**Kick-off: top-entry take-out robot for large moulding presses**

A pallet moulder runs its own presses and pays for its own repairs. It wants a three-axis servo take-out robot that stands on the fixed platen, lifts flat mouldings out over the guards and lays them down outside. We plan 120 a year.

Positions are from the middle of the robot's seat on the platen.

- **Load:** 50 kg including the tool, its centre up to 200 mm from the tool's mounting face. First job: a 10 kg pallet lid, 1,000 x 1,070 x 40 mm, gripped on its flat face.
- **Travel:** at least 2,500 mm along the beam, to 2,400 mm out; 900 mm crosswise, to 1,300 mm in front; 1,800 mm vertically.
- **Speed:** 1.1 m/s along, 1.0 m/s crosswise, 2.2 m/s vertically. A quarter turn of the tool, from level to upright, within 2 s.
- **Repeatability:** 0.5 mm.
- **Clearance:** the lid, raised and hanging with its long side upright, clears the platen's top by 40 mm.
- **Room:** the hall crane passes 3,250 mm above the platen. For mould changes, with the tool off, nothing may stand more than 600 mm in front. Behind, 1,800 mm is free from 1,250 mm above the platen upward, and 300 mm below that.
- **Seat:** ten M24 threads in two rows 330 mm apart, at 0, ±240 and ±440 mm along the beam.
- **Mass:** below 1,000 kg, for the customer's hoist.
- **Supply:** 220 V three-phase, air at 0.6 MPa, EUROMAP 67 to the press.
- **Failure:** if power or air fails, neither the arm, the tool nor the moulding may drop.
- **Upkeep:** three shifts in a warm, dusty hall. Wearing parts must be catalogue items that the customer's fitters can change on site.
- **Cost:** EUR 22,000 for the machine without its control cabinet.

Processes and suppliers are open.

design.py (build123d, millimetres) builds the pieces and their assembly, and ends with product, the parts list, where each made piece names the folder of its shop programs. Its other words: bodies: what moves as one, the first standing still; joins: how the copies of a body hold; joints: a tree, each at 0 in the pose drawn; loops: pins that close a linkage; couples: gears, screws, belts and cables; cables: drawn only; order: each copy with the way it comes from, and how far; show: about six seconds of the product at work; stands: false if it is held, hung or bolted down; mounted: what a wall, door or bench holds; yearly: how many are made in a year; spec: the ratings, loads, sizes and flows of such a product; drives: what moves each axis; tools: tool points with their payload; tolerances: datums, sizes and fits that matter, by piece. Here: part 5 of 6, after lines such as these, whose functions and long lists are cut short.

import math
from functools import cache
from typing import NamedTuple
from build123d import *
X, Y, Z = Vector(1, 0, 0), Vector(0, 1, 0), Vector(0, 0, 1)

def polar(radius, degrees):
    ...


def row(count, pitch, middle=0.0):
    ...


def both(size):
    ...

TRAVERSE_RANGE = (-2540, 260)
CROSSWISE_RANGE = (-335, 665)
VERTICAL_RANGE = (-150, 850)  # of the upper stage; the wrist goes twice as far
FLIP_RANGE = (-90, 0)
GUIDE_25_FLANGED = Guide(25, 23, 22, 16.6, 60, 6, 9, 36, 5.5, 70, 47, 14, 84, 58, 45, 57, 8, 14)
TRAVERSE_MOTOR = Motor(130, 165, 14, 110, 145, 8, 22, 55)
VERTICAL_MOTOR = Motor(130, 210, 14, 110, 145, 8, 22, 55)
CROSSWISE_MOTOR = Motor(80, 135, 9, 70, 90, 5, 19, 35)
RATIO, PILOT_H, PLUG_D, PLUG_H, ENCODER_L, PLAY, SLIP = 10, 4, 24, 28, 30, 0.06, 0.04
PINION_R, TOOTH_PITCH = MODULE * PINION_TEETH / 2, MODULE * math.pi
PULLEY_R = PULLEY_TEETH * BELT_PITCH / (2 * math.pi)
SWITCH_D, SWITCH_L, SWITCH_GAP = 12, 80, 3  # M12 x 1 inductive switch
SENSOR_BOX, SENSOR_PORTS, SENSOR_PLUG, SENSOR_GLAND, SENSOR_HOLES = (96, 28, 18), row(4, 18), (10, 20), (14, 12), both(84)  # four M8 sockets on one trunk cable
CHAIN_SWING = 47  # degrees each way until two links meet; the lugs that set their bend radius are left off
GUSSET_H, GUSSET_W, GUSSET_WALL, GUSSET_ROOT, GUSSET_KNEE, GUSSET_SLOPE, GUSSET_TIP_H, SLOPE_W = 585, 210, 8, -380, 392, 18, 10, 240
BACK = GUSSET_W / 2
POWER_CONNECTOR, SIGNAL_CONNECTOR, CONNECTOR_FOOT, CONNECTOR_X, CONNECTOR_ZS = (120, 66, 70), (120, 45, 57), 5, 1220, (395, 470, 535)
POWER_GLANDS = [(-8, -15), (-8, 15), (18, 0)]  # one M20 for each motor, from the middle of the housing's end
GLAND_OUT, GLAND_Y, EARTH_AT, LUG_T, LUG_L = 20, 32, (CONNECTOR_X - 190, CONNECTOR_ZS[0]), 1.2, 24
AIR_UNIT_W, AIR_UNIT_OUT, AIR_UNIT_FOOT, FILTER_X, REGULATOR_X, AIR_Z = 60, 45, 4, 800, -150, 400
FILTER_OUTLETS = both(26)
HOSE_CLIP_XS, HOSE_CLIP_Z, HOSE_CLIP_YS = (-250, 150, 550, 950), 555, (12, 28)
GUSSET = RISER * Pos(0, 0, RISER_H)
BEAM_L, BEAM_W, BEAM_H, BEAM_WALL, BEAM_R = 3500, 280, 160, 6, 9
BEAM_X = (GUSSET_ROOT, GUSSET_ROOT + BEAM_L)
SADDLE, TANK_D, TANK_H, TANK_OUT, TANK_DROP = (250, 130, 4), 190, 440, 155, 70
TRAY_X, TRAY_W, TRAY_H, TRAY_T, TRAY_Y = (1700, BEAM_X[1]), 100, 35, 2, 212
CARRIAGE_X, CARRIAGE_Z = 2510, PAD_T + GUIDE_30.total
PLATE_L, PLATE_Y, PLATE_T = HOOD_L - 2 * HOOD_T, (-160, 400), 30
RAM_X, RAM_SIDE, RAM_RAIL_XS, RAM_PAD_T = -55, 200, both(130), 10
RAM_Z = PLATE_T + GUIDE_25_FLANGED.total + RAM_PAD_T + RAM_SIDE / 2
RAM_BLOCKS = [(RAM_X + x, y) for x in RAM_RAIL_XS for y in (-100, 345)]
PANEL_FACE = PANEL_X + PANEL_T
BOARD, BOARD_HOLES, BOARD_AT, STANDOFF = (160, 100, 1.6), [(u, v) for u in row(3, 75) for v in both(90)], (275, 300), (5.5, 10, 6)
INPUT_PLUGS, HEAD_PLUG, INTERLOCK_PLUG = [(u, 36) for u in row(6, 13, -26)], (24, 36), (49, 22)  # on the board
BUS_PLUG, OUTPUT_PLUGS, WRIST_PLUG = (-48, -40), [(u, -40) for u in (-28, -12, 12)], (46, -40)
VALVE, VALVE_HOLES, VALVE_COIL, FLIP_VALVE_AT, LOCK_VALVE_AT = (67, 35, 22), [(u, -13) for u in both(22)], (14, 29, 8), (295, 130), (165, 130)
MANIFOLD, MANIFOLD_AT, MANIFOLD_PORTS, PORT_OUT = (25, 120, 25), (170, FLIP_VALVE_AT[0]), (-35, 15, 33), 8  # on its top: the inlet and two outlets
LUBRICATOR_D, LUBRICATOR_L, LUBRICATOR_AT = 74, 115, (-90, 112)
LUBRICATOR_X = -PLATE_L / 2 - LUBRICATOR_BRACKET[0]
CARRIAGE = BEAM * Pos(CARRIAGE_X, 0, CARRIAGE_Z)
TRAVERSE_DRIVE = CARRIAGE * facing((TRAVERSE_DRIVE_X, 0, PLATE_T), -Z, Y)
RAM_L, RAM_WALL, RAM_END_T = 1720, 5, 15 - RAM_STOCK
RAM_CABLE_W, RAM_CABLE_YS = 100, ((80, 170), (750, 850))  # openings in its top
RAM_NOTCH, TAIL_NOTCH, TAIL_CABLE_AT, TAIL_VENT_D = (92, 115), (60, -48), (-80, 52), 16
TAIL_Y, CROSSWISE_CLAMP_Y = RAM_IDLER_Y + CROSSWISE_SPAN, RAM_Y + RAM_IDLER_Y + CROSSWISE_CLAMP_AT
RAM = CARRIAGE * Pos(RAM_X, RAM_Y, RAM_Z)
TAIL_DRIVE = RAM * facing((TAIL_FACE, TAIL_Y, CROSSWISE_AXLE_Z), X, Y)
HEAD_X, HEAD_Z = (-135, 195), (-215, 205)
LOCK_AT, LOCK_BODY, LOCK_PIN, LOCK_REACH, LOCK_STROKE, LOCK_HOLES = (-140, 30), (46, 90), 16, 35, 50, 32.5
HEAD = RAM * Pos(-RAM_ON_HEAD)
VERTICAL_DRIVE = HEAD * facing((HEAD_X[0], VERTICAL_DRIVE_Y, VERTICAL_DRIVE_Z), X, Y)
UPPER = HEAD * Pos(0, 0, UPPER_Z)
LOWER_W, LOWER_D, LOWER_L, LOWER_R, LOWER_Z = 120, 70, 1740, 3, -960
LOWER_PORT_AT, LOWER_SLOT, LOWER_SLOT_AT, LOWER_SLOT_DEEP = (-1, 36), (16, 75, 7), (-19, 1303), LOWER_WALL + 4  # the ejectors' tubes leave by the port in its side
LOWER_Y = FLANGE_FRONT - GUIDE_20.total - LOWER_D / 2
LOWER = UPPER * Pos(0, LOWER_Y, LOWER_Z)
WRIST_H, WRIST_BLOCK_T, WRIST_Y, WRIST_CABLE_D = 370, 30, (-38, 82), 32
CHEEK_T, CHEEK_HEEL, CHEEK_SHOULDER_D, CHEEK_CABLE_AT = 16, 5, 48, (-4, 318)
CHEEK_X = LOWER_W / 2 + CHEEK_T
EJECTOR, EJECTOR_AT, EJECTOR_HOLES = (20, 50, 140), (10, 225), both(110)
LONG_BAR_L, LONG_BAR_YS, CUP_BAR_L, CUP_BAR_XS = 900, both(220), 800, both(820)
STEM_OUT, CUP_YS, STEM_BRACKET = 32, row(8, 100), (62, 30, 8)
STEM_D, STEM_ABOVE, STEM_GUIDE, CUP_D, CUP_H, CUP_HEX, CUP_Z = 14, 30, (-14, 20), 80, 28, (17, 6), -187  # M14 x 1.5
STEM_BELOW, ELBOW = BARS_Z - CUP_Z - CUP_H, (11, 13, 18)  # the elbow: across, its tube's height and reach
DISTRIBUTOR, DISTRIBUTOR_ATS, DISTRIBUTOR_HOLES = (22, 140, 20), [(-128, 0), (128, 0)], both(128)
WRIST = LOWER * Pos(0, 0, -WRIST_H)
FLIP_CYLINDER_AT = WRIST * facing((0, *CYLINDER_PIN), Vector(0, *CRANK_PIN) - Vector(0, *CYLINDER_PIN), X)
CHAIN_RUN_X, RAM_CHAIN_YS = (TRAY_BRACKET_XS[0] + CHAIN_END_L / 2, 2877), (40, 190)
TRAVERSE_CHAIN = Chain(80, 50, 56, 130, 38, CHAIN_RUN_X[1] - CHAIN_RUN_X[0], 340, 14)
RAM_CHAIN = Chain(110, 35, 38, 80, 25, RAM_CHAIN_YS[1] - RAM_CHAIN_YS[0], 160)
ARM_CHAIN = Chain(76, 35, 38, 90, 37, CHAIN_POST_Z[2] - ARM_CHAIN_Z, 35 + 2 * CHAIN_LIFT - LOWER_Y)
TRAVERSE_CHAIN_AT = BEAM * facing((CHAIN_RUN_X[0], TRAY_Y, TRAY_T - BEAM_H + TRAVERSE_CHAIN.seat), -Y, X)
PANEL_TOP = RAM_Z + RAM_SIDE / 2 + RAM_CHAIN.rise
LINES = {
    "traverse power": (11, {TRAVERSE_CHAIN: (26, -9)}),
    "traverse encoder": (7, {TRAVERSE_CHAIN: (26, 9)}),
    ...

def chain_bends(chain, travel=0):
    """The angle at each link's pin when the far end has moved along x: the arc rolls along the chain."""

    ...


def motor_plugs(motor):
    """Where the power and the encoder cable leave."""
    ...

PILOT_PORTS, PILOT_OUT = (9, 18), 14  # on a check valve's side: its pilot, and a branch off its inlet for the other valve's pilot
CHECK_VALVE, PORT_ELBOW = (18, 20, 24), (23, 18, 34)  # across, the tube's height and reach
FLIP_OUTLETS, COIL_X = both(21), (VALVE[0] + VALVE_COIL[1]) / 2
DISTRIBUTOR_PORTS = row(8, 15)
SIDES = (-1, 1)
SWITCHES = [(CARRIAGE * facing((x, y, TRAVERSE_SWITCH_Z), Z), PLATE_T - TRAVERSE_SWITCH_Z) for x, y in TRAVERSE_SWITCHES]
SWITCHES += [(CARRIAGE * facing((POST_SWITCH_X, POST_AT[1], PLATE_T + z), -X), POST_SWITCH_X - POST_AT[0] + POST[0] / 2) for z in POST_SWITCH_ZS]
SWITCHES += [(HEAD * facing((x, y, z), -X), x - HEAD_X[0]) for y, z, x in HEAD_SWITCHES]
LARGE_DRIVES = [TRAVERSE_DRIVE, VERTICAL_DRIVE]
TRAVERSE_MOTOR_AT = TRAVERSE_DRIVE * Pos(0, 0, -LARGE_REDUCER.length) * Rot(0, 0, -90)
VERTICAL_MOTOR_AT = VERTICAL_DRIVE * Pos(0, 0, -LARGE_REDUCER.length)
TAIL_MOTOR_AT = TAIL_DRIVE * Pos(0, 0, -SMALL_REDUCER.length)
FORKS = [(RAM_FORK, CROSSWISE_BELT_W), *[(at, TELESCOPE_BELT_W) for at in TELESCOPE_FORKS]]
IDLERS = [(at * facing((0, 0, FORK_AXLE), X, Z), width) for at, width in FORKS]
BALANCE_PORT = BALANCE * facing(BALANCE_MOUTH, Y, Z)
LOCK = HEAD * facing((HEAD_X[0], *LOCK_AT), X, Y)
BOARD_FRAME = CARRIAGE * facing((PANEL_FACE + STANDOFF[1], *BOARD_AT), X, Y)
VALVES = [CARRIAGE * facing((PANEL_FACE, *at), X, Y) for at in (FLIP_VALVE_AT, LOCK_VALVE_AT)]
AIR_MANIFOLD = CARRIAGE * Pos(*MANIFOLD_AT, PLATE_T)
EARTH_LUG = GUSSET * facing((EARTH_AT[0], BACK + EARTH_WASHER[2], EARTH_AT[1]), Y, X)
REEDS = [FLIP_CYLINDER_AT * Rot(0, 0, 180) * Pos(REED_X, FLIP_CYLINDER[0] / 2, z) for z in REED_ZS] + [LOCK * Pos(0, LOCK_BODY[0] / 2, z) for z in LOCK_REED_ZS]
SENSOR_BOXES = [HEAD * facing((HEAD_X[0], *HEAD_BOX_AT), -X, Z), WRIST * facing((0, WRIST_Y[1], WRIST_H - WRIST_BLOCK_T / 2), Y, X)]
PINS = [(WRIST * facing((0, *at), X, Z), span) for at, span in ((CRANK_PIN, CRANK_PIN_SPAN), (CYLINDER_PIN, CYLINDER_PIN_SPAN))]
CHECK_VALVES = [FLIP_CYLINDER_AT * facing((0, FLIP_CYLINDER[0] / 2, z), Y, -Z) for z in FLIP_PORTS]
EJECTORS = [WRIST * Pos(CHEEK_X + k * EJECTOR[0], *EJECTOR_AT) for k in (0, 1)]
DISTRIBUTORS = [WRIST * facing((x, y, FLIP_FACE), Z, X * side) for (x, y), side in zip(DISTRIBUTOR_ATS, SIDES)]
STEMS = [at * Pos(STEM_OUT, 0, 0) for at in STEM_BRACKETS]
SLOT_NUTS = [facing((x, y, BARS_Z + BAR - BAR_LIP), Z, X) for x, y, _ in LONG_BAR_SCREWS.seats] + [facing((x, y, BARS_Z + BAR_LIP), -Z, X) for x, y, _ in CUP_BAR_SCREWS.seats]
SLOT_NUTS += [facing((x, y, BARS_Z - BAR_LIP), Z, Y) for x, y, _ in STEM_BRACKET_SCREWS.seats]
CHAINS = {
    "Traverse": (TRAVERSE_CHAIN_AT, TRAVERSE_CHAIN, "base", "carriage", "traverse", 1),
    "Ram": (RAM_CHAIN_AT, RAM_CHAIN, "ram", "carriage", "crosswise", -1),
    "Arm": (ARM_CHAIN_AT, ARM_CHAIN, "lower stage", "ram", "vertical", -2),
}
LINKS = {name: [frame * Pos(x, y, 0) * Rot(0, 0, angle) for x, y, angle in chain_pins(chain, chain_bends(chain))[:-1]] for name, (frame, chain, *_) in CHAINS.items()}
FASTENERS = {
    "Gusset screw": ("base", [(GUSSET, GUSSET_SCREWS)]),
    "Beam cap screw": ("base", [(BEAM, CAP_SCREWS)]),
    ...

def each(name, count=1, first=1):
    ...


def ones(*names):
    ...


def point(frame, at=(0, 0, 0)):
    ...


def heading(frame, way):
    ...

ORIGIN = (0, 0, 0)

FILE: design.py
def screws_on(body):
    return [copy for name, (on, patterns) in FASTENERS.items() if on == body for copy in each(name, sum(len(screws.seats) for _, screws in patterns))]


def link_body(name, k):
    return f"{name.lower()} chain {k + 1}"


def idler_fittings(first, count):
    return each("Idler bearing inner", 2 * count, 2 * first - 1) + each("Idler shim", 2 * count, 2 * first - 1) + each("Axle clip", 2 * count, 2 * first - 1)


BODIES = {
    "base": ones("Riser foot"),
    "carriage": ones("Carriage plate", "Ram stop post", "Large reducer", "Traverse motor", "Crosswise clamp base", "Crosswise belt clamp", "Flip valve", "Lock valve", "Air manifold", "Valve panel", "IO board", "Chain bracket", "Traverse chain end", "Ram chain end", "Hood left", "Hood right",
                     "Hood front", "Hood back", "Hatch frame", "Hatch cover", "Clamp carrier", "Lubricator bracket", "Lubricator", "Lubricator nut")
    + each("Traverse block", 4) + each("Ram block", 4) + each("Striker", 2) + each("Inductive switch", 6) + each("Switch nut", 6) + each("Standoff", len(BOARD_HOLES)),
    "traverse pinion": ones("Large reducer output", "Pinion key", "Pinion", "Pinion set screw"),
    "traverse rotor": ones("Traverse rotor", "Large reducer input"),
    "ram": ones("Ram left", "Ram right", "Ram shelf", "Pulley guard", "Cable bush", "Ram flange", "Ram end", "Tail plate", "Bearing plate", "Tail bearing outer", "Small reducer", "Crosswise motor", "Crosswise belt", "Ram fork", "Ram axle", "Ram idler sleeve", "Ram chain anchor", "Head plate", "Drive plate",
                "Vertical motor", "Pinion cover", "Stop bar", "Head clamp base", "Head belt clamp", "Cylinder seat", "Cylinder steady", "Balance cylinder", "Balance nose nut", "Balance elbow", "Lock cylinder", "Sensor box", "Chain post", "Arm chain end")
    + ["Large reducer-2", "Reed switch-3", "Reed switch-4"] + each("Jack spacer", 2) + each("Ram rail pad", 2) + each("Ram rail", 2) + each("Stop block", 2, 3) + each("Large buffer", 2, 3) + each("Switch flag", 2, 3) + idler_fittings(1, 1) + each("Jack nut", 2)
    + each("Head dowel", 2) + each("Drive plate dowel", 2) + each("Head block", 4) + each("Inductive switch", 3, 7) + each("Switch nut", 3, 7),
    "drive pulley": ones("Small reducer output", "Pulley key", "Drive pulley", "Pulley set screw", "Tail bearing inner"),
    "crosswise rotor": ones("Crosswise rotor", "Small reducer input"),
    "ram idler": ones("Ram idler") + each("Idler bearing outer", 2),
    "vertical pinion": ["Large reducer output-2", "Pinion key-2", "Pinion-2", "Pinion set screw-2"],
    "vertical rotor": ["Vertical rotor-1", "Large reducer input-2"],
    "lock pin": ones("Lock pin"),
    "upper stage": ones("Upper stage", "Stage foot", "Stage cap", "Vertical rack", "Telescope belt", "Floating joint", "Floating joint nut", "Balance rod")
    + each("Small buffer", 2) + each("Fall buffer", 2) + ones("Vertical rack dowel") + each("Upper rail", 2) + each("Lower block", 4) + each("Telescope fork", 2) + each("Telescope axle", 2) + each("Telescope idler sleeve", 2) + idler_fittings(2, 2) + each("Jack nut", 2, 3),
    "foot idler": ["Telescope idler-1"] + each("Idler bearing outer", 2, 3),
    "top idler": ["Telescope idler-2"] + each("Idler bearing outer", 2, 5),
    "lower stage": ones("Lower stage", "Lower clamp base", "Lower belt clamp", "Fall stop", "Catch plate", "Chain angle", "Arm chain anchor", "Wrist block", "Left cheek", "Right cheek", "Wrist cover", "Cylinder pin")
    + ["Sensor box-2"] + each("Cable bush", 2, 2) + each("Clamp dowel", 2) + each("Fall stop dowel", 2) + each("Cheek dowel", 4) + each("Lower rail", 2)
    + each("Pivot bearing outer", 2) + each("Pin clip", 2, 3) + each("Cylinder sleeve", 2) + each("Absorber holder", 2) + each("Shock absorber", 2) + each("Absorber nut", 2) + each("Vacuum ejector", 2),
    "tool": each("Pivot washer", 2) + ones("Pivot pin", "Pivot middle sleeve", "Flip plate", "Crank pin", "Tool plate", "Pallet lid") + each("Pivot bearing inner", 2) + each("Pivot outer sleeve", 2) + each("Crank", 2) + each("Pin clip", 2)
    + each("Pivot shim", 2) + each("Flip striker", 2) + each("Flip stop screw, thread lock", 2) + each("Tool dowel", 2) + each("Long bar", 2) + each("Cup bar", 2) + each("Slot nut", len(SLOT_NUTS)) + each("Cup bar washer", 4) + each("Stem nut", 2 * len(STEMS)) + each("Distributor", 2)
    + [copy for name in ("Stem bracket", "Cup stem", "Stem elbow", "Cup fitting", "Suction cup") for copy in each(name, len(STEMS))],
    "flip cylinder": ones("Flip cylinder") + each("Reed switch", 2) + each("Check valve", 2),
    "flip rod": ones("Flip rod", "Rod end"),
    **{link_body(name, k): [copy] for name in CHAINS for k, copy in enumerate(each(f"{name} chain link", len(LINKS[name])))},
}


def joined(kind, firsts, seconds):
    return [[first, second, kind] for first in firsts for second in seconds]


def paired(kind, firsts, seconds):
    return [[first, second, kind] for first, second in zip(firsts, seconds)]


RISER_WALLS, RISER_RIBS, GUSSET_SIDES, RAM_HALVES = each("Riser side", 2) + each("Riser end", 2), each("Riser rib", 8) + each("Riser end rib", 4), ones("Gusset front", "Gusset back"), ones("Ram left", "Ram right")
BEAM_FITTINGS = each("Master rail pad", 2) + each("Rail pad", 2) + each("Rack pad", 3) + each("Stop block", 2) + each("Switch flag", 2) + each("Area cam", 2) + each("Lifting pad", 2)
RAM_FITTINGS = each("Stop block", 2, 3) + each("Switch flag", 2, 3)
JOINS = (
    joined("weld", RISER_WALLS + RISER_RIBS, ones("Riser foot", "Riser flange")) + joined("weld", RISER_WALLS[:2], RISER_WALLS[2:])
    + paired("weld", RISER_RIBS, [wall for wall, ribs in zip(RISER_WALLS, (4, 4, 2, 2)) for _ in range(ribs)])
    + joined("weld", GUSSET_SIDES, ones("Gusset flange", "Gusset web", "Gusset inner web", "Gusset short web", "Slope plate", "Beam tube"))
    + joined("weld", ones("Beam tube"), BEAM_FITTINGS + each("Beam diaphragm", 2) + each("Tray bracket", 3)) + joined("weld", ones("Chain tray"), each("Tray bracket", 3))
    + joined("weld", ones("Hood left", "Hood right"), ones("Hood front", "Hood back")) + paired("weld", ones("Hood left", "Ram left", "Hatch frame"), ones("Hood right", "Ram right", "Hood back"))
    + joined("weld", RAM_HALVES, ones("Ram flange", "Ram end")) + paired("weld", RAM_HALVES, each("Ram rail pad", 2)) + joined("weld", RAM_HALVES[:1], RAM_FITTINGS)
    + joined("weld", ones("Ram shelf"), ones("Ram left", "Ram end")) + paired("press", each("Cable bush", 3), ones("Ram end", "Right cheek", "Lower stage"))
    # These m6 dowels are tapped home in H7 holes of the same size, and are trapped or lightly gripped; only the tool's have a full press fit
    + joined("press", each("Gusset dowel", 2), ones("Riser flange")) + joined("press", each("Head dowel", 2), ones("Head plate"))
    + joined("press", each("Drive plate dowel", 2), ones("Drive plate")) + joined("press", each("Tool dowel", 2), ones("Flip plate"))
    + joined("press", each("Cheek dowel", 4), ones("Wrist block")) + joined("press", each("Clamp dowel", 2) + each("Fall stop dowel", 2), ones("Lower stage"))
    + paired("press", each("Traverse rack dowel", 3), each("Rack pad", 3)) + joined("press", ones("Vertical rack dowel"), ones("Upper stage")) + paired("press", ones("Tail bearing inner", "Tail bearing outer"), ones("Drive pulley", "Bearing plate"))
    + paired("press", each("Idler bearing outer", 6), [idler for idler in ones("Ram idler") + each("Telescope idler", 2) for _ in SIDES])
    + paired("press", each("Pivot bearing outer", 2), ones("Left cheek", "Right cheek"))
    + paired("clamp", ["Large reducer input-1", "Small reducer input-1", "Large reducer input-2"], ones("Traverse rotor", "Crosswise rotor", "Vertical rotor"))
    + paired("snap", each("Pin clip", 4), ones("Crank pin", "Crank pin", "Cylinder pin", "Cylinder pin")) + paired("snap", each("Reed switch", 4), ones("Flip cylinder", "Flip cylinder", "Lock cylinder", "Lock cylinder"))
    + paired("snap", each("Axle clip", 6), [pin for pin in ones("Ram axle") + each("Telescope axle", 2) for _ in SIDES])
)


def joint(name, kind, on, frame, axis, moves=None, **more):
    return {"name": name, "type": kind, "on": on, "moves": moves or name, "at": point(frame), "axis": list(axis), **more}


FLIP_AXIS = heading(FLIP_CYLINDER_AT, Z)
FIRST_LINK_RANGES = {"Traverse": [-1, CHAIN_SWING], "Ram": [-2, CHAIN_SWING], "Arm": [-CHAIN_SWING, 25]}  # one way, the tray, the ram or the chain angle stops it sooner
# Each axis runs its whole range, but not every mix of them: with the ram drawn back, the controller's zones keep the tool off the riser and the gusset.
JOINTS = [
    joint("traverse", "slide", "base", CARRIAGE, X, "carriage", range=list(TRAVERSE_RANGE)),
    joint("traverse pinion", "hinge", "carriage", TRAVERSE_DRIVE, Z),
    joint("traverse rotor", "hinge", "carriage", TRAVERSE_MOTOR_AT, Z),
    joint("crosswise", "slide", "carriage", CARRIAGE * Pos(RAM_X, 0, RAM_Z), Y, "ram", range=list(CROSSWISE_RANGE)),
    joint("drive pulley", "hinge", "ram", TAIL_DRIVE, X),
    joint("crosswise rotor", "hinge", "ram", TAIL_MOTOR_AT, X),
    joint("ram idler", "hinge", "ram", IDLERS[0][0], X),
    joint("vertical", "slide", "ram", HEAD, Z, "upper stage", range=list(VERTICAL_RANGE)),
    joint("vertical pinion", "hinge", "ram", VERTICAL_DRIVE, X),
    joint("vertical rotor", "hinge", "ram", VERTICAL_MOTOR_AT, X),
    # The lock pin parks the arm at the top of its stroke only; anywhere else the motor's brake holds it. The arm moves only while the first of the pin's two reed switches reports it drawn back.
    joint("lock", "slide", "ram", LOCK, X, "lock pin", range=[0, LOCK_STROKE], after={"vertical": VERTICAL_RANGE[1]}),
    joint("telescope", "slide", "upper stage", UPPER * Pos(0, LOWER_Y, 0), Z, "lower stage", range=list(VERTICAL_RANGE)),
    joint("foot idler", "hinge", "upper stage", IDLERS[1][0], X),
    joint("top idler", "hinge", "upper stage", IDLERS[2][0], X),
    joint("flip", "hinge", "lower stage", WRIST, X, "tool", range=list(FLIP_RANGE)),
    joint("flip cylinder", "hinge", "lower stage", FLIP_CYLINDER_AT, X),
    joint("flip rod", "slide", "flip cylinder", FLIP_CYLINDER_AT, FLIP_AXIS),
    *[joint(link_body(name, k), "hinge", link_body(name, k - 1) if k else anchor, at, heading(frame, Z), range=[-CHAIN_SWING - bend, CHAIN_SWING - bend] if k else FIRST_LINK_RANGES[name], limp=True)
      for name, (frame, chain, anchor, *_) in CHAINS.items() for k, (at, bend) in enumerate(zip(LINKS[name], chain_bends(chain)))],
]
LOOPS = [{"between": ["flip rod", "tool"], "at": point(PINS[0][0]), "axis": list(X)}]
LOOPS += [{"between": [link_body(name, chain.links - 1), far], "at": point(frame, (chain.reach, chain.rise, 0)), "axis": heading(frame, Z)} for name, (frame, chain, _, far, *_) in CHAINS.items()]
PINION_TURN, PULLEY_TURN = math.degrees(1 / PINION_R), -math.degrees(1 / PULLEY_R)  # degrees a millimetre

COUPLES = [
    {"follows": "traverse pinion", "drive": "traverse", "ratio": PINION_TURN, "between": ["Pinion-1", "Traverse rack-1"]},
    {"follows": "traverse rotor", "drive": "traverse pinion", "ratio": RATIO, "between": ["Large reducer input-1", "Large reducer output-1"], "unit": True},
    {"follows": "drive pulley", "drive": "crosswise", "ratio": PULLEY_TURN, "between": ["Drive pulley-1", "Crosswise belt clamp-1"], "belt": "Crosswise belt-1"},
    {"follows": "ram idler", "drive": "drive pulley", "between": ["Ram idler-1", "Drive pulley-1"], "belt": "Crosswise belt-1"},
    {"follows": "crosswise rotor", "drive": "drive pulley", "ratio": RATIO, "between": ["Small reducer input-1", "Small reducer output-1"], "unit": True},
    {"follows": "vertical pinion", "drive": "vertical", "ratio": PINION_TURN, "between": ["Pinion-2", "Vertical rack-1"]},
    {"follows": "vertical rotor", "drive": "vertical pinion", "ratio": RATIO, "between": ["Large reducer input-2", "Large reducer output-2"], "unit": True},
    {"follows": "foot idler", "drive": "vertical", "ratio": PULLEY_TURN, "between": ["Telescope idler-1", "Head belt clamp-1"], "belt": "Telescope belt-1"},
    {"follows": "top idler", "drive": "foot idler", "between": ["Telescope idler-2", "Telescope idler-1"], "belt": "Telescope belt-1"},
    {"follows": "telescope", "drive": "foot idler", "ratio": 1 / PULLEY_TURN, "between": ["Lower belt clamp-1", "Telescope idler-1"], "belt": "Telescope belt-1"},
]

def on(body, frame, *points):
    return [(body, Vector(point(frame, at))) for at in points]


def lane(line, name):
    return LINES[line][1][CHAINS[name][1]]


def past_end(line, name, distance):
    """Straight on from a chain's last pin."""
    (frame, chain, _, far, *_), (across, out) = CHAINS[name], lane(line, name)
    return on(far, frame * Pos(chain.reach, chain.rise) * Rot(0, 0, 180 - chain.tilt), (distance, out, across))


def in_chain(line, name):
    """A line's lane through a chain, from its first pin to its last."""
    (frame, chain, anchor, *_), (across, out) = CHAINS[name], lane(line, name)
    links = [corner for k, at in enumerate(LINKS[name]) for corner in on(link_body(name, k), at, (chain.pitch / 2, out, across))]
    return on(anchor, frame, (0, out, across)) + links + past_end(line, name, 0)


def cable(d, finish, corners):
    """Straight from corner to corner, with bends of four diameters; a corner on a new body is where the cable flexes."""
    places = [at for _, at in corners]
    legs = [b - a for a, b in zip(places, places[1:])]
    through = [(*corners[0], legs[0])]
    for (last, _), (body, at), before, after in zip(corners, corners[1:], legs, legs[1:]):
        a, b = before.normalized(), after.normalized()
        back = min(4 * d * math.tan(math.radians(a.get_angle(b) / 2)), 0.48 * before.length, 0.48 * after.length)
        through += [(body, at, a + b)] if body.split()[-1].isdigit() or back < 2 else [(last, at - a * back, a), (body, at + b * back, b)]
    through.append((*corners[-1], legs[-1]))
    return {"d": d, "finish": finish, "through": [[body, [round(v, 2) for v in at], [round(v, 4) for v in way.normalized()]] for body, at, way in through]}


def run(line, finish, *legs):
    """One of the lines that pass through the chains; each leg is a list of corners, or makes one from the line's name."""
    return cable(LINES[line][0], finish, [corner for leg in legs for corner in (leg(line) if callable(leg) else leg)])


def gland(number, side, dy=0, dz=0, reach=70):
    x, y, z = CONNECTOR_X + side * (SIGNAL_CONNECTOR[0] / 2 + GLAND_OUT), BACK + GLAND_Y + dy, CONNECTOR_ZS[number] + dz
    return on("base", GUSSET, (x, y, z), (x + side * reach, y, z))


def to_carriage(line):
    """Along the tray, round the traverse chain and in through the hood's side."""
    across, out = lane(line, "Traverse")
    return on("base", TRAVERSE_CHAIN_AT, (-150, out, across)) + in_chain(line, "Traverse") + past_end(line, "Traverse", 50)


def riser_x(line):
    """Where a line rises inside the hood."""
    across, out = lane(line, "Ram")
    return 180 - 4 * out - across - LINES[line][0]


def to_ram(line, y):
    """Up inside the hood at y, round the ram's chain and down through the ram's top."""
    (across, out), x = lane(line, "Ram"), riser_x(line)
    top, turn = PANEL_TOP + RAM_CHAIN.seat - out, 40 + 0.9 * across
    return (on("carriage", CARRIAGE, (x, y, top), (x, turn, top), (RAM_X + across, turn, top)) + in_chain(line, "Ram")[::-1]
            + on("ram", RAM, (across, sum(RAM_CABLE_YS[1]) / 2 - out, RAM_SIDE / 2 + RAM_CHAIN.seat + out)))


def on_to_ram(line):
    """From the traverse chain straight on to the ram's."""
    distance = (CHAIN_RUN_X[1] - CARRIAGE_X - riser_x(line)) / math.cos(math.radians(TRAVERSE_CHAIN.tilt))
    return to_carriage(line) + past_end(line, "Traverse", distance) + to_ram(line, TRAY_Y - lane(line, "Traverse")[0])


def to_head(line):
    """Forward on the ram's shelf, and out through its top behind the head, low enough to run in under the hood."""
    across, out = lane(line, "Ram")
    drop, rise = sum(RAM_CABLE_YS[1]) / 2 - out, sum(RAM_CABLE_YS[0]) / 2 + 2 * out
    return on("ram", RAM, (across, drop, 21 + 2 * out), (across, rise, 21 + 2 * out), (across, rise, 144 + 2 * out))


def to_drive_side(line):
    across, out = lane(line, "Ram")
    return to_head(line) + on("ram", HEAD, (-70, 20 - 0.7 * across, 221 + out), (-200, -0.7 * across, 221 + out))


def to_wrist(line):
    """Round the arm's chain and down inside the lower stage, each line in a layer of its own."""
    (across, _), (x, y) = lane(line, "Arm"), WRIST_LANES[line]
    layer = row(len(WRIST_LANES), 9, -4)[list(WRIST_LANES).index(line)]
    return (to_head(line) + on("ram", HEAD, (-across, 82, 216), (-across, ARM_CHAIN.rise + LOWER_Y - ARM_CHAIN.seat, 216)) + in_chain(line, "Arm")[::-1]
            + on("lower stage", LOWER, (-across, -ARM_CHAIN.seat, LOWER_L - 100), (-across, layer, LOWER_L - 300), (x, layer, 400), (x, y, 150)))


def to_tail(line, k):
    (across, out), x, z, plug = lane(line, "Ram"), TAIL_CABLE_AT[0] + both(9)[k], TAIL_CABLE_AT[1], motor_plugs(CROSSWISE_MOTOR)[k]
    return on("ram", RAM, (across, sum(RAM_CABLE_YS[1]) / 2 - out, z), (x, RAM_L - 300, z), (x, TAIL_Y + 25 * k, z)) + to_motor("ram", TAIL_MOTOR_AT, plug)


def to_motor(body, frame, plug, reach=76):
    return on(body, frame, Vector(plug) + Y * reach, plug)


def from_board(plug, reach=45):
    return on("carriage", BOARD_FRAME, (*plug, 8), (*plug, reach))


def board_to_ram(line, plug):
    return from_board(plug, riser_x(line) - PANEL_FACE - STANDOFF[1]) + to_ram(line, BOARD_AT[0] + plug[0])


def valve_port(number, u, side, reach):
    mouth = side * (VALVE[1] / 2 + VALVE_COIL[0])
    return on("carriage", VALVES[number], (u, mouth, VALVE[2] / 2), (u, mouth + side * reach, VALVE[2] / 2))


def valve_to_ram(line, number, u):
    port = valve_port(number, u, 1, 40)
    _, y, z = point(CARRIAGE.inverse(), port[1][1])
    return port + on("carriage", CARRIAGE, (riser_x(line), y, z)) + to_ram(line, y)


def manifold_top(k):
    return on("carriage", AIR_MANIFOLD, *[(0, MANIFOLD_PORTS[k], MANIFOLD[2] + PORT_OUT + z) for z in (0, 40)])


def coil_lead(plug, number, u):
    top = VALVE_COIL[2] + VALVE[1] / 2
    return from_board(plug, 36) + on("carriage", VALVES[number], (u, top + 66, 46), (u, top + 30, VALVE[2] / 2), (u, top, VALVE[2] / 2))


def from_switch(k, reach):
    return on("carriage" if k < len(INPUT_PLUGS) else "ram", SWITCHES[k][0], (0, 0, SWITCH_L), (0, 0, SWITCH_L + reach))


def carriage_switch(k):
    """Up the hood's nearer wall, and over the ram or the motor to the board."""
    start, plug = from_switch(k, 26), from_board(INPUT_PLUGS[k], 36)
    (side, _, z), y, over = point(CARRIAGE.inverse(), start[1][1]), -85 - 6 * k, 385 + 5 * k
    wall, x, end = math.copysign(262, side), PANEL_FACE + STANDOFF[1] + 36, BOARD_AT[0] + INPUT_PLUGS[k][0]
    return start + on("carriage", CARRIAGE, (wall, y, z + 50), (wall, y, over), (x, y, over), (x, end, over)) + plug[::-1]


def to_socket(body, box, k, reach):
    mouth = SENSOR_BOX[2] + SENSOR_PLUG[1]
    return on(body, SENSOR_BOXES[box], (SENSOR_PORTS[k], 0, mouth + reach), (SENSOR_PORTS[k], 0, mouth))


def to_gland(body, box, reach):
    mouth = SENSOR_BOX[0] / 2 + SENSOR_GLAND[1]
    return on(body, SENSOR_BOXES[box], (mouth + reach, 0, SENSOR_BOX[2] / 2), (mouth, 0, SENSOR_BOX[2] / 2))


def down_to_cylinder(line, *points):
    return on("lower stage", WRIST, (*WRIST_LANES[line], WRIST_H - WRIST_BLOCK_T - 2)) + on("flip cylinder", FLIP_CYLINDER_AT, *points)


def out_of_side(line, z, reach):
    x, y = WRIST_LANES[line]
    return on("lower stage", WRIST, (x, y, z), (reach, y, z))


def ejector_air(line, k):
    mouth = Vector(EJECTOR[0] / 2, 0, EJECTOR[2] / 2 + 10)
    return out_of_side(line, WRIST_H + LOWER_PORT_AT[1], CHEEK_X + 20 + 22 * k) + on("lower stage", EJECTORS[k], mouth + Z * 35, mouth)


def ejector_lead(k):
    return on("lower stage", EJECTORS[k], (EJECTOR[0] / 2, EJECTOR[1] / 2 + 8, 10), (EJECTOR[0] / 2, 135 + 10 * k, 10)) + to_socket("lower stage", 1, 2 + k, 23 + 10 * k)


def pilot_line(k):
    """From one check valve's inlet branch to the other's pilot."""
    ends = [on("flip cylinder", at, (0, -PILOT_OUT, z), (0, -PILOT_OUT - 26 - 8 * k, z)) for at, z in zip(CHECK_VALVES, PILOT_PORTS[:: SIDES[k]])]
    return ends[0] + ends[1][::-1]


def vacuum_line(k, *on_tool):
    """From an ejector in a loop to its distributor, through the flip axis, so that it keeps its length."""
    port, inlet = Vector(EJECTOR[0] / 2, EJECTOR[1] / 2 + 10, EJECTOR[2] / 2 - 18), Vector(0, DISTRIBUTOR[1] / 2 + 8, DISTRIBUTOR[2] / 2)
    return (on("lower stage", EJECTORS[k], port, port + Y * 55) + on("lower stage", WRIST, (118 + 10 * k, 122, 205), (130 + 10 * k, 100, 80))
            + on("tool", WRIST, (150 + 15 * k, both(10)[k], 0), *on_tool) + on("tool", DISTRIBUTORS[k], inlet + Y * 70, inlet))


def cup_line(k):
    side, number = divmod(k, len(CUP_YS))
    port = Vector(DISTRIBUTOR[0] / 2 + 6, DISTRIBUTOR_PORTS[number] * SIDES[side], DISTRIBUTOR[2] / 2)
    mouth = Vector(-ELBOW[2], 0, STEM_ABOVE + ELBOW[1])
    return on("tool", DISTRIBUTORS[side], port, port + X * 30, port + X * 90 + Y * (0.4 * port.Y) + Z * 25) + on("tool", STEMS[k], mouth - X * 70, mouth)


BLACK, RED, CLEAR, EARTH = "black rubber", "#d8322c plastic", "#d9dde0 plastic", "#7fb52a plastic"
FILTER_OUT, AIR_Y = FILTER_X - AIR_UNIT_W / 2 - 18, BACK + AIR_UNIT_OUT
TANK_PORTS = [(BEAM_X[0] - TANK_OUT, TANK_D / 2 + 17, GUSSET_H + BEAM_H / 2 - TANK_DROP - z) for z in (100, 50)]
INLET_DROP = FLIP_VALVE_AT[1] - VALVE[1] / 2 - VALVE_COIL[0] - PLATE_T - MANIFOLD[2] / 2
IN_GLAND = [polar(6, angle) for angle in (240, 120, 0)]  # the holes of a signal gland's seal
WRIST_LANES = {"flip air 0": (2, -11), "ejector air 0": (24, -5.5), "wrist trunk": (7, -2), "ejector air 1": (24, 3.5), "flip air 1": (-7, -2)}
# Rails, all from the cabinet through the power connector and two signal connectors, which are coded against each other; the cabinet holds their fuses and the servo drives:
#   servo outputs, 220 V three-phase (power connector, 70 A): traverse 8.4 A, 25 A peak, 4 x 2.5 mm2; crosswise 4.2 A, 13 A peak, 4 x 1 mm2; vertical 17 A, 51 A peak, 4 x 2.5 mm2.
#   The fourth core earths each motor and what it is bolted to; a 6 mm2 wire earths the base.
#   encoders, 5 V 0.2 A each, from their drives (signal connector 1).
#   brake, 24 V 0.9 A, from the vertical drive's brake relay, on a cable of its own (signal connector 2).
#   control, 24 V 2 A, with RS-485 (signal connector 2), to the board, whose fused branches feed 4 traverse and 2 ram switches; the head's box, with 3 switches and the lock's 2 reed switches, which share a plug;
#   and the wrist's box, with 2 reed switches, 2 vacuum switches and the ejectors' 2 air valves and 2 blow-off valves, 0.125 A each. The air pressure switch is wired to the same connector.
#   safe, 24 V 0.5 A, from the safety relay, in the control cable; it alone feeds the flip valve's 2 coils and the lock valve, 0.125 A each.
#   interlock cable (signal connector 2): the 6 limit switches, wired straight to the drives' overtravel inputs; mould area, outside area and arm up, wired straight to the relays
#   of the EUROMAP 67 plug. The press may close only with the arm up or outside; the arm may go down only outside, or over a mould that the press reports open.
#   The 4 traverse and ram limits are wired by their normally closed output and the other switches by their normally open one, so that a dead lead forbids the move.
#   Pin home has a core in this cable too: arm up and pin home, in series through the cabinet's relays, release the cell's gate lock.
# Stop, category 1: the buttons on the pendant and the press, and the cell's gate while it is open, trip the safety relay. It cuts the safe rail at once, and the drives brake their axes, within 75 mm from full speed.
#   After 0.3 s it opens the two mains contactors, and the brake rail drops. Without mains, each drive's dynamic brake relay shorts its motor's windings.
#   Control stays on. The ejectors suck while their coils are dead, and their check valves keep the vacuum when the air fails.
#   To let the moulding go, their air valves shut and one output pulses both blow-off valves, which feed the cups behind the check valves.
# Air, 0.49 MPa: shut-off valve and filter regulator to the manifold, and on to the valves and ejectors; and at 0.44 MPa through the balance regulator and the tank to the balance cylinder.
# With the flip valve at rest or the air gone, the two check valves shut and hold the wrist where it is. The lock valve's throttle keeps the pin back until the arm stands.
CABLES = [
    *[run(f"traverse {kind}", BLACK, gland(k, 1, *at[0]), to_carriage, past_end(f"traverse {kind}", "Traverse", 237), to_motor("carriage", TRAVERSE_MOTOR_AT, motor_plugs(TRAVERSE_MOTOR)[k], 60 + 20 * k))
      for k, (kind, at) in enumerate((("power", POWER_GLANDS), ("encoder", IN_GLAND)))],
    *[run(f"crosswise {kind}", BLACK, gland(k, 1, *at[1]), on_to_ram, to_tail(f"crosswise {kind}", k)) for k, (kind, at) in enumerate((("power", POWER_GLANDS), ("encoder", IN_GLAND)))],
    *[run(f"vertical {kind}", BLACK, gland(k, 1, *at[2]), on_to_ram, to_drive_side, to_motor("ram", VERTICAL_MOTOR_AT, motor_plugs(VERTICAL_MOTOR)[k], 85)) for k, (kind, at) in enumerate((("power", POWER_GLANDS), ("encoder", IN_GLAND)))],
    run("brake", BLACK, gland(2, 1, *IN_GLAND[0]), on_to_ram, to_drive_side, to_motor("ram", VERTICAL_MOTOR_AT, Vector(motor_plugs(VERTICAL_MOTOR)[0]) + X * 9, 70)),
    run("control", BLACK, gland(2, 1, *IN_GLAND[2]), to_carriage, past_end("control", "Traverse", 110), on("carriage", BOARD_FRAME, (BUS_PLUG[0] + 18, BUS_PLUG[1], 100)), from_board(BUS_PLUG, 42)[::-1]),
    run("interlock", BLACK, gland(2, 1, *IN_GLAND[1]), to_carriage, past_end("interlock", "Traverse", 115), from_board(INTERLOCK_PLUG, 180)[::-1]),
    cable(4, BLACK, on("base", GUSSET, (FILTER_X + AIR_UNIT_W / 2, AIR_Y, AIR_Z + 22), (FILTER_X + 90, AIR_Y, AIR_Z + 22)) + gland(2, -1)[::-1]),
    cable(5, EARTH, on("base", EARTH_LUG, (LUG_L, 0, 3.2), (LUG_L + 26, 0, 3.2)) + gland(0, -1, reach=26)[::-1]),
    *[cable(4, BLACK, carriage_switch(k)) for k in range(len(INPUT_PLUGS))],
    *[cable(4, BLACK, coil_lead(plug, number, u)) for plug, (number, u) in zip(OUTPUT_PLUGS, ((1, COIL_X), (0, -COIL_X), (0, COIL_X)))],
    run("head trunk", BLACK, board_to_ram("head trunk", HEAD_PLUG), to_head, on("ram", HEAD, (-70, 32, 228), (HEAD_X[0] - SENSOR_BOX[2] / 2, -5, 228)), to_gland("ram", 0, 46)),
    *[cable(4, BLACK, from_switch(len(INPUT_PLUGS) + k, reach) + on("ram", HEAD, *way) + to_socket("ram", 0, socket, out))
      for k, (reach, way, socket, out) in enumerate(((62, [], 3, 35), (25, [], 1, 30), (30, [(-210, -32, -150)], 0, 35)))],
    cable(3, BLACK, on("ram", REEDS[2], ORIGIN, (0, 20, 0)) + on("ram", HEAD, (-232, -110, 100)) + to_socket("ram", 0, 2, 50)),
    cable(3, BLACK, on("ram", REEDS[3], ORIGIN, (0, 14, 0)) + on("ram", SENSOR_BOXES[0], *[(SENSOR_PORTS[2], -3.2, SENSOR_BOX[2] + SENSOR_PLUG[1] + reach) for reach in (40, 0)])),
    run("wrist trunk", BLACK, board_to_ram("wrist trunk", WRIST_PLUG), to_wrist, out_of_side("wrist trunk", CHEEK_CABLE_AT[1] - 3, 135), on("lower stage", WRIST, (135, 55, 335)), to_gland("lower stage", 1, 60)),
    *[cable(3, BLACK, on("flip cylinder", at, ORIGIN, (0, 25 + 10 * k, 0)) + to_socket("lower stage", 1, k, 18 + 10 * k)) for k, at in enumerate(REEDS[:2])],
    *[cable(4, BLACK, ejector_lead(k)) for k in (0, 1)],

    run("main air", BLACK, on("base", GUSSET, (FILTER_OUT, AIR_Y, AIR_Z + FILTER_OUTLETS[1]), (FILTER_OUT - 70, AIR_Y, AIR_Z + FILTER_OUTLETS[1]), (FILTER_OUT - 70, BACK + HOSE_CLIP_YS[1], HOSE_CLIP_Z), (980, BACK + HOSE_CLIP_YS[1], HOSE_CLIP_Z), (1100, 210, 572)),
        to_carriage, past_end("main air", "Traverse", 200), manifold_top(0)[::-1]),
    cable(8, BLACK, on("carriage", AIR_MANIFOLD, (-MANIFOLD[0] / 2 - PORT_OUT, 0, MANIFOLD[2] / 2)) + valve_port(0, 0, -1, INLET_DROP)[::-1]),
    cable(8, BLACK, on("carriage", AIR_MANIFOLD, *[(0, y, MANIFOLD[2] / 2) for y in (-MANIFOLD[1] / 2 - PORT_OUT, LOCK_VALVE_AT[0] - MANIFOLD_AT[1])]) + valve_port(1, 0, -1, INLET_DROP)[::-1]),
    *[run(f"ejector air {k}", CLEAR, manifold_top(1 + k), to_ram(f"ejector air {k}", MANIFOLD_AT[1] + MANIFOLD_PORTS[1 + k]), to_wrist, ejector_air(f"ejector air {k}", k)) for k in (0, 1)],
    *[run(f"flip air {k}", CLEAR, valve_to_ram(f"flip air {k}", 0, u), to_wrist, down_to_cylinder(f"flip air {k}", *[(-24, 75, 15), (-24, 77, 90)][: 2 * k]), on("flip cylinder", at, *[(CHECK_VALVE[2] + reach, 0, CHECK_VALVE[1]) for reach in (18 + 20 * k, 0)]))
      for k, (u, at) in enumerate(zip(FLIP_OUTLETS, CHECK_VALVES))],
    *[cable(4, CLEAR, pilot_line(k)) for k in (0, 1)],
    run("lock air", CLEAR, valve_to_ram("lock air", 1, 0), to_drive_side, on("ram", LOCK, (110, 0, -15), (LOCK_BODY[0] / 2 + 12, 0, -15))),
    cable(10, BLACK, on("base", GUSSET, (FILTER_OUT, AIR_Y, AIR_Z + FILTER_OUTLETS[0]), (FILTER_OUT - 70, AIR_Y, AIR_Z + FILTER_OUTLETS[0]), (REGULATOR_X + 150, AIR_Y, AIR_Z), (REGULATOR_X + AIR_UNIT_W / 2 + 18, AIR_Y, AIR_Z))),
    cable(10, BLACK, on("base", GUSSET, (REGULATOR_X - AIR_UNIT_W / 2 - 18, AIR_Y, AIR_Z), (REGULATOR_X - 150, AIR_Y, AIR_Z), Vector(TANK_PORTS[0]) + Vector(0, 80, -95), Vector(TANK_PORTS[0]) + Y * 80, TANK_PORTS[0])),
    run("balance air", BLACK, on("base", GUSSET, TANK_PORTS[1], Vector(TANK_PORTS[1]) + Y * 80, (-420, 192, HOSE_CLIP_Z), (-330, BACK + HOSE_CLIP_YS[0], HOSE_CLIP_Z), (1000, BACK + HOSE_CLIP_YS[0], HOSE_CLIP_Z), (1125, 192, 558)),
        on_to_ram, to_head, on("ram", HEAD, (100, 52, 216), (230, 48, 216), (218, -25, 110)), on("ram", BALANCE_PORT, *[(PORT_ELBOW[2] + reach, 0, PORT_ELBOW[1]) for reach in (120, 0)])),
    cable(4, CLEAR, on("carriage", CARRIAGE, (LUBRICATOR_X + 14, *LUBRICATOR_AT), (-240, *LUBRICATOR_AT), (-240, LUBRICATOR_AT[0], 52), (RAM_BLOCKS[0][0] - GUIDE_25_FLANGED.body_width / 2, LUBRICATOR_AT[0], 52))),

    cable(8, RED, vacuum_line(0, (215, -5, -5), (215, -118, -45), (90, -118, -53), (-50, -118, -53), (-50, -175, -53))),
    cable(8, RED, vacuum_line(1, (240, 5, -5), (240, 165, -35))),
    *[cable(6, RED, cup_line(k)) for k in range(len(STEMS))],
]


def put(names, way=None, travel=60):
    step = {"put": [names] if isinstance(names, str) else names}
    return {**step, "from": [round(value, 5) for value in way], "travel": travel} if way else step


def one_by_one(names, way, travel=60):
    return [put(name, way, travel) for name in names]


def threaded(name):
    return {"put": [name], "in_place": "threaded"}


def screwed(name, *only, travel=30):
    """A step for each pattern of a fastener, or for those numbered."""
    steps, first = [], 1
    for k, (frame, screws) in enumerate(FASTENERS[name][1]):
        if k in only or not only:
            steps.append(put(each(name, len(screws.seats), first), heading(frame, -screws.way), screws.length + travel))
        first += len(screws.seats)
    return steps


def group(name, way, travel, *steps):
    """Builds a sub-assembly aside, and fits it."""
    return [{"group": name, "steps": list(steps)}, put(f"@{name}", way, travel)]


def along(frame, way):
    return Vector(heading(frame, way))


def gear_motor(axis, frame, size, number, *output):
    """A reducer with what its shaft carries, and its motor."""
    return [put([f"{size} reducer{part}-{number}" for part in ("", " output", " input")]), *output, put(ones(f"{axis} motor", f"{axis} rotor"), along(frame, -Z), 80), *screwed(f"{axis} hub screw", travel=80)]


def pinion_drive(axis, number):
    frame = LARGE_DRIVES[number - 1]
    return [*gear_motor(axis, frame, "Large", number, put(f"Pinion key-{number}", along(frame, X), 20), put(f"Pinion-{number}", along(frame, Z)), put(f"Pinion set screw-{number}", along(frame, X), 30)),
            *screwed(f"{axis} motor screw")]


def idler_in_fork(number, kind, copy):
    frame, first = FORKS[number - 1][0], 2 * number - 1
    bearings = [put([f"Idler bearing outer-{first + k}", f"Idler bearing inner-{first + k}"], along(frame, X * side), 30) for k, side in enumerate(SIDES)]
    return [put(f"{kind} fork-{copy}"),
            *group(f"idler {number}", along(frame, Z), 70, put(f"{kind} idler-{copy}"), bearings[0], put(f"{kind} idler sleeve-{copy}", along(frame, X)), bearings[1]),
            put(each("Idler shim", 2, first), along(frame, Z)), put(f"{kind} axle-{copy}", along(frame, X), 90), put(each("Axle clip", 2, first), along(frame, Z), 30)]


def cheek_with_bearing(name, number, *more):
    side = SIDES[number - 1]
    return group(name.lower(), X * side, 40, put(f"{name}-1"), put([f"Pivot bearing outer-{number}", f"Pivot bearing inner-{number}"], X * side, 30), *more)


# The weldments are machined and painted between their welding and their first screw; the belt clamps are left slack until
# their belt is threaded; and the cables and tubes go in before the guards and the hood. The steps leave this out
RISER_STEPS = [put("Riser foot-1"), put(RISER_WALLS[:2], Z), put(RISER_WALLS[2:], Z, 500), put(RISER_RIBS, Z, 500), put("Riser flange-1", Z), put(each("Gusset dowel", 2), Z)]
BEAM_STEPS = [
    put("Beam tube-1"), put("Beam diaphragm-1", -X), put("Beam diaphragm-2", X), put(ones("Gusset web", "Gusset inner web", "Gusset short web"), -Z), put("Gusset front-1", -Y), put("Gusset back-1", Y),
    put("Slope plate-1", -Z), put("Gusset flange-1", -Z), *one_by_one(BEAM_FITTINGS, Z), put(each("Tray bracket", 3), Y, 180), put("Chain tray-1", Z, 200),
]
BASE_STEPS = [
    *screwed("Gusset screw"), put(each("Traverse rail", 2), Z), *screwed("Traverse rail screw"), put(each("Traverse block", 2, 3), X, 500), put(each("Traverse block", 2), -X, 2800),
    put("Traverse rack-1", Z), *screwed("Traverse rack screw"), put(each("Traverse rack dowel", 3), Z), put("Large buffer-1", X), put("Large buffer-2", -X),
    put("Beam cap-1", -X), put("Beam end cap-1", X), *screwed("Beam cap screw"), put("Air tank-1", -X), *screwed("Tank screw"),
    put(ones("Filter regulator", "Balance regulator", "Power connector") + each("Hose clip", 4) + each("Base connector", 2), Y), *screwed("Service screw"), put("Earth toothed washer-1", Y), put("Earth lug-1", Y), *screwed("Earth screw"),
    put("Traverse chain anchor-1", Z), *screwed("Tray screw"),
]
CARRIAGE_STEPS = [
    put("Carriage plate-1"), put(each("Ram block", 4), Z), *screwed("Ram block screw"), put(each("Striker", 2), -Z), *screwed("Striker screw"),
    put(each("Inductive switch", 4), Z, 90), put(each("Switch nut", 4), Z, 30),
    *group("traverse drive", Z, 90, *pinion_drive("Traverse", 1)), *screwed("Traverse reducer screw"),
]
RAM_STEPS = [
    put("Ram left-1"), put("Ram shelf-1", X, 220), put("Ram end-1", Y), put("Ram right-1", X, 120), put("Ram flange-1", -Y), put(each("Ram rail pad", 2), -Z), put(RAM_FITTINGS, -X), put("Large buffer-3", -Y), put("Large buffer-4", Y),
    put(each("Ram rail", 2), -Z), *screwed("Ram rail screw"), *group("ram fork", -Z, 90, *idler_in_fork(1, "Ram", 1)), put(each("Jack nut", 2), -Z, 30), put(each("Jack spacer", 2), -Y), *screwed("Ram jack screw"),
    put("Cable bush-1", Y, 30), put("Ram chain anchor-1", Z), *screwed("Ram chain screw", 0),
]
TAIL_STEPS = [
    put("Tail plate-1"), *group("tail gear motor", -X, 90, *gear_motor("Crosswise", TAIL_DRIVE, "Small", 1, put("Pulley key-1", Y, 20)), *screwed("Tail motor screw")), *screwed("Tail reducer screw"),
    put("Drive pulley-1", X), put("Pulley set screw-1", Y, 40), *group("bearing plate", X, 30, put("Bearing plate-1"), put(ones("Tail bearing outer", "Tail bearing inner"), -X, 30)),
]
CLAMP_STEPS = [put("Clamp carrier-1"), put("Crosswise clamp base-1", Z), put("Crosswise belt clamp-1", Z), *screwed("Crosswise clamp screw, thread lock")]
LOWER_STEPS = [
    put("Lower stage-1"), put(each("Lower rail", 2), Y), *screwed("Lower rail screw"), put("Lower clamp base-1", Y), put("Lower belt clamp-1", Y), *screwed("Lower clamp screw, thread lock"),
    put(each("Clamp dowel", 2), Y), put("Fall stop-1", Y), *screwed("Fall stop screw, thread lock"), put(each("Fall stop dowel", 2), Y),
    put("Cable bush-3", X, 30), put("Catch plate-1", -X), *screwed("Catch screw"), put("Chain angle-1", Z), *screwed("Chain angle screw, thread lock"), put("Arm chain anchor-1", -Y), *screwed("Lower chain screw"),
]
HEAD_PLATE_STEPS = [
    put("Head plate-1"), put(each("Head dowel", 2), Y), put("Stop bar-1", -Y), *screwed("Stop bar screw"), put("Head clamp base-1", -Y), put("Head belt clamp-1", -Y), *screwed("Head clamp screw, thread lock"),
    put("Chain post-1", -Y), *screwed("Chain post screw"), put("Arm chain end-1", Y), *screwed("Ram chain screw", 1),
]
DRIVE_PLATE_STEPS = [
    put("Drive plate-1"), put(each("Drive plate dowel", 2), Y), *group("vertical drive", -X, 90, *pinion_drive("Vertical", 2)), *screwed("Vertical reducer screw"),
    put(ones("Lock cylinder", "Lock pin"), -X), *screwed("Lock screw"), put(["Reed switch-3", "Reed switch-4"], Z, 15), put(each("Inductive switch", 3, 7), -X, 90), put(each("Switch nut", 3, 7), -X, 70),
    put("Sensor box-1", -X), *screwed("Head box screw"),
]
HEAD_STEPS = [
    put("Upper stage-1"), put(each("Lower block", 4), -Y), *screwed("Lower block screw"), put(each("Upper rail", 2), Y), *screwed("Upper rail screw"), put("Vertical rack-1", -X), *screwed("Vertical rack screw"),
    put("Vertical rack dowel-1", -X), *group("lower stage", -Z, 900, *LOWER_STEPS), put(["Head block-1", "Head block-3"], Z, 600), put(["Head block-2", "Head block-4"], Z, 300),
    *group("stage cap", Z, 120, *idler_in_fork(3, "Telescope", 2), put("Stage cap-1", Z), put(each("Jack nut", 2, 3), -Y, 30), *screwed("Top jack screw"), put("Small buffer-2", -Z)), *screwed("Stage end screw", 1),
    *group("head plate", Y, 80, *HEAD_PLATE_STEPS), *screwed("Head block screw"), *group("drive plate", -Y, 220, *DRIVE_PLATE_STEPS), *screwed("Drive plate screw"),
    put("Cylinder seat-1", X, 120), *group("balance cylinder", Z, 1450, put(ones("Balance cylinder", "Balance rod")), put("Balance elbow-1", Y, 20)), put("Cylinder steady-1", Z, 760),
    *screwed("Cylinder bracket screw"), put("Balance nose nut-1", -Z, 1000), put("Floating joint-1", -Z),
    *group("stage foot", -Z, 1100, put("Stage foot-1"), put(ones("Small buffer") + each("Fall buffer", 2), Z), *group("foot fork", Z, 60, *idler_in_fork(2, "Telescope", 1)), *screwed("Foot fork screw")),
    *screwed("Stage end screw", 0), put("Floating joint nut-1", -Z),
    threaded("Telescope belt-1"),
]
FLIP_STEPS = [
    put(ones("Flip cylinder", "Flip rod")), put("Rod end-1", FLIP_AXIS), put(each("Check valve", 2), along(FLIP_CYLINDER_AT, Y), 20), put(each("Reed switch", 2), along(FLIP_CYLINDER_AT, -Y), 20),
    put("Crank pin-1", X, 90), put("Crank-1", -X, 30), put("Crank-2", X, 30), put(each("Pin clip", 2), Z, 30),
]
FLIP_PLATE_STEPS = [put("Flip plate-1"), put(each("Tool dowel", 2), -Z), put(each("Flip striker", 2), Z), *screwed("Flip striker screw, thread lock"), put(each("Flip stop screw, thread lock", 2), -Z, 40)]
# The cranks find their line on the two pins; only then is the flip plate screwed to them.
WRIST_STEPS = [
    put("Wrist block-1", -Z), *screwed("Wrist block screw"), put(each("Cheek dowel", 2), -X), put(each("Cheek dowel", 2, 3), X),
    *cheek_with_bearing("Left cheek", 1), *cheek_with_bearing("Right cheek", 2, put("Cable bush-2", -X, 30)), *screwed("Cheek screw"),
    put("Pivot outer sleeve-1", X, 20), put("Pivot outer sleeve-2", -X, 20), *group("flip", Y, 220, *FLIP_STEPS), put(ones("Pivot middle sleeve") + each("Pivot shim", 2), -Y, 80),
    put("Pivot pin-1", -X, 170), put("Pivot washer-1", X), put("Pivot washer-2", -X), *screwed("Pivot screw, thread lock"), put(each("Cylinder sleeve", 2), Y), put("Cylinder pin-1", -X, 180), put(each("Pin clip", 2, 3), Z, 30),
    *group("flip plate", -Z, 60, *FLIP_PLATE_STEPS), *screwed("Crank screw, thread lock"), put("Absorber holder-1", -X), put("Absorber holder-2", X), *screwed("Holder screw, thread lock"),
    put("Shock absorber-1", Z, 120), put("Absorber nut-1", Z), put("Shock absorber-2", Y, 120), put("Absorber nut-2", Y),
    *one_by_one(each("Vacuum ejector", 2), X), *screwed("Ejector screw"), put("Sensor box-2", Y), *screwed("Wrist box screw"), put("Wrist cover-1", -Y), *screwed("Wrist cover screw"),
]
TOOL_STEPS = [
    put("Tool plate-1"), put(each("Distributor", 2), Z), *screwed("Distributor screw"),
    *[step for k in (0, 1) for step in group(f"long bar {k + 1}", -Z, 60, put(f"Long bar-{k + 1}"), put([f"Slot nut-{n}" for n in range(1 + k, 11, 2)], X, LONG_BAR_L))], *screwed("Long bar screw"),
    *[step for k in (0, 1) for step in group(f"cup bar {k + 1}", -Z, 60, put(f"Cup bar-{k + 1}"), put(each("Slot nut", len(CUP_YS), 11 + len(CUP_YS) * k), Y, CUP_BAR_L))], put(each("Cup bar washer", 4), -Z), *screwed("Cup bar screw"),
    put(each("Stem bracket", len(STEMS)), Z), *screwed("Stem bracket screw"),
    *[step for k in range(1, len(STEMS) + 1) for step in group(f"cup {k}", -Z, 60, put(f"Cup stem-{k}"), put(f"Stem nut-{k}", Z), put([f"Cup fitting-{k}", f"Suction cup-{k}"], -Z, 30))],
    put(each("Stem nut", len(STEMS), len(STEMS) + 1), Z), put(each("Stem elbow", len(STEMS)), Z, 20),
]
SERVICE_STEPS = [
    *group("valve panel", Z, 450, put("Valve panel-1"), put(ones("Flip valve", "Lock valve") + each("Standoff", len(BOARD_HOLES)), X), *screwed("Valve screw", 0), put("IO board-1", X), *screwed("Board screw"),
           put("Ram chain end-1", Z), *screwed("Carriage chain screw", 1)),
    put("Air manifold-1", Z), *screwed("Valve screw", 1), put("Chain bracket-1", Z), *screwed("Panel screw, thread lock"), put("Traverse chain end-1", Z), *screwed("Carriage chain screw", 0),
    *[threaded(link) for name in CHAINS for link in each(f"{name} chain link", len(LINKS[name]))],
    put("Pulley guard-1", Y, 120), *screwed("Guard screw"), put("Pinion cover-1", -Y, 120), *screwed("Pinion cover screw"),
    *group("lubricator", -X, 60, put("Lubricator bracket-1"), put("Lubricator-1", -X), put("Lubricator nut-1", X, 30)), *screwed("Lubricator screw"),
    *group("hood", Z, 560, put("Hood left-1"), put("Hood right-1", X), put("Hood front-1", -Y), put("Hood back-1", Y), put("Hatch frame-1", -Y)), *screwed("Hood screw"), put("Hatch cover-1", Y), *screwed("Hatch screw"),
]
ORDER = [
    *RISER_STEPS, *group("beam", Z, 60, *BEAM_STEPS), *BASE_STEPS, *group("carriage", Z, 80, *CARRIAGE_STEPS), *screwed("Traverse block screw"), *group("ram", -Y, 900, *RAM_STEPS),
    *group("stop post", Z, 260, put("Ram stop post-1"), put(each("Inductive switch", 2, 5), -X, 90), put(each("Switch nut", 2, 5), -X)), *screwed("Stop post screw"),
    *group("tail drive", Y, 80, *TAIL_STEPS), *screwed("Tail plate screw"), *group("belt clamp", -Z, 70, *CLAMP_STEPS), *screwed("Carrier screw"), threaded("Crosswise belt-1"),
    *group("head", -Y, 80, *HEAD_STEPS), *screwed("Head screw"),
    *WRIST_STEPS, *group("tool", -Z, 80, *TOOL_STEPS), *screwed("Tool screw"), *SERVICE_STEPS, put("Pallet lid-1", -Z, 80),
]


def with_chains(pose):
    """Axes with the angles of the links that they roll; a chain's two end links find their own."""
    links = {}
    for name, (_, chain, _, _, axis, ratio) in CHAINS.items():
        if axis in pose:
            bends = zip(chain_bends(chain, ratio * pose[axis]), chain_bends(chain))
            links.update({link_body(name, k): round(bend - drawn, 4) for k, (bend, drawn) in enumerate(bends) if 0 < k < chain.links - 1})
    return {**pose, **links}

def show(*moves):
    """Each move eases in and out, in steps of about one link of a chain."""
    steps, start = [], dict.fromkeys(("traverse", "crosswise", "vertical", "flip"), 0)
    for move, seconds in moves:
        count = math.ceil(max([abs((move[axis] - start[axis]) * ratio) / (2 * chain.pitch) for _, chain, _, _, axis, ratio in CHAINS.values() if axis in move], default=1))
        for k in range(1, count + 1):
            pose = {axis: round(start[axis] + (end - start[axis]) * k / count, 3) for axis, end in move.items()}
            share = (math.acos(1 - 2 * k / count) - math.acos(1 - 2 * (k - 1) / count)) / math.pi
            steps.append({"move": with_chains(pose), "seconds": round(seconds * share, 3), "steady": True})
        start.update(move)
    return steps
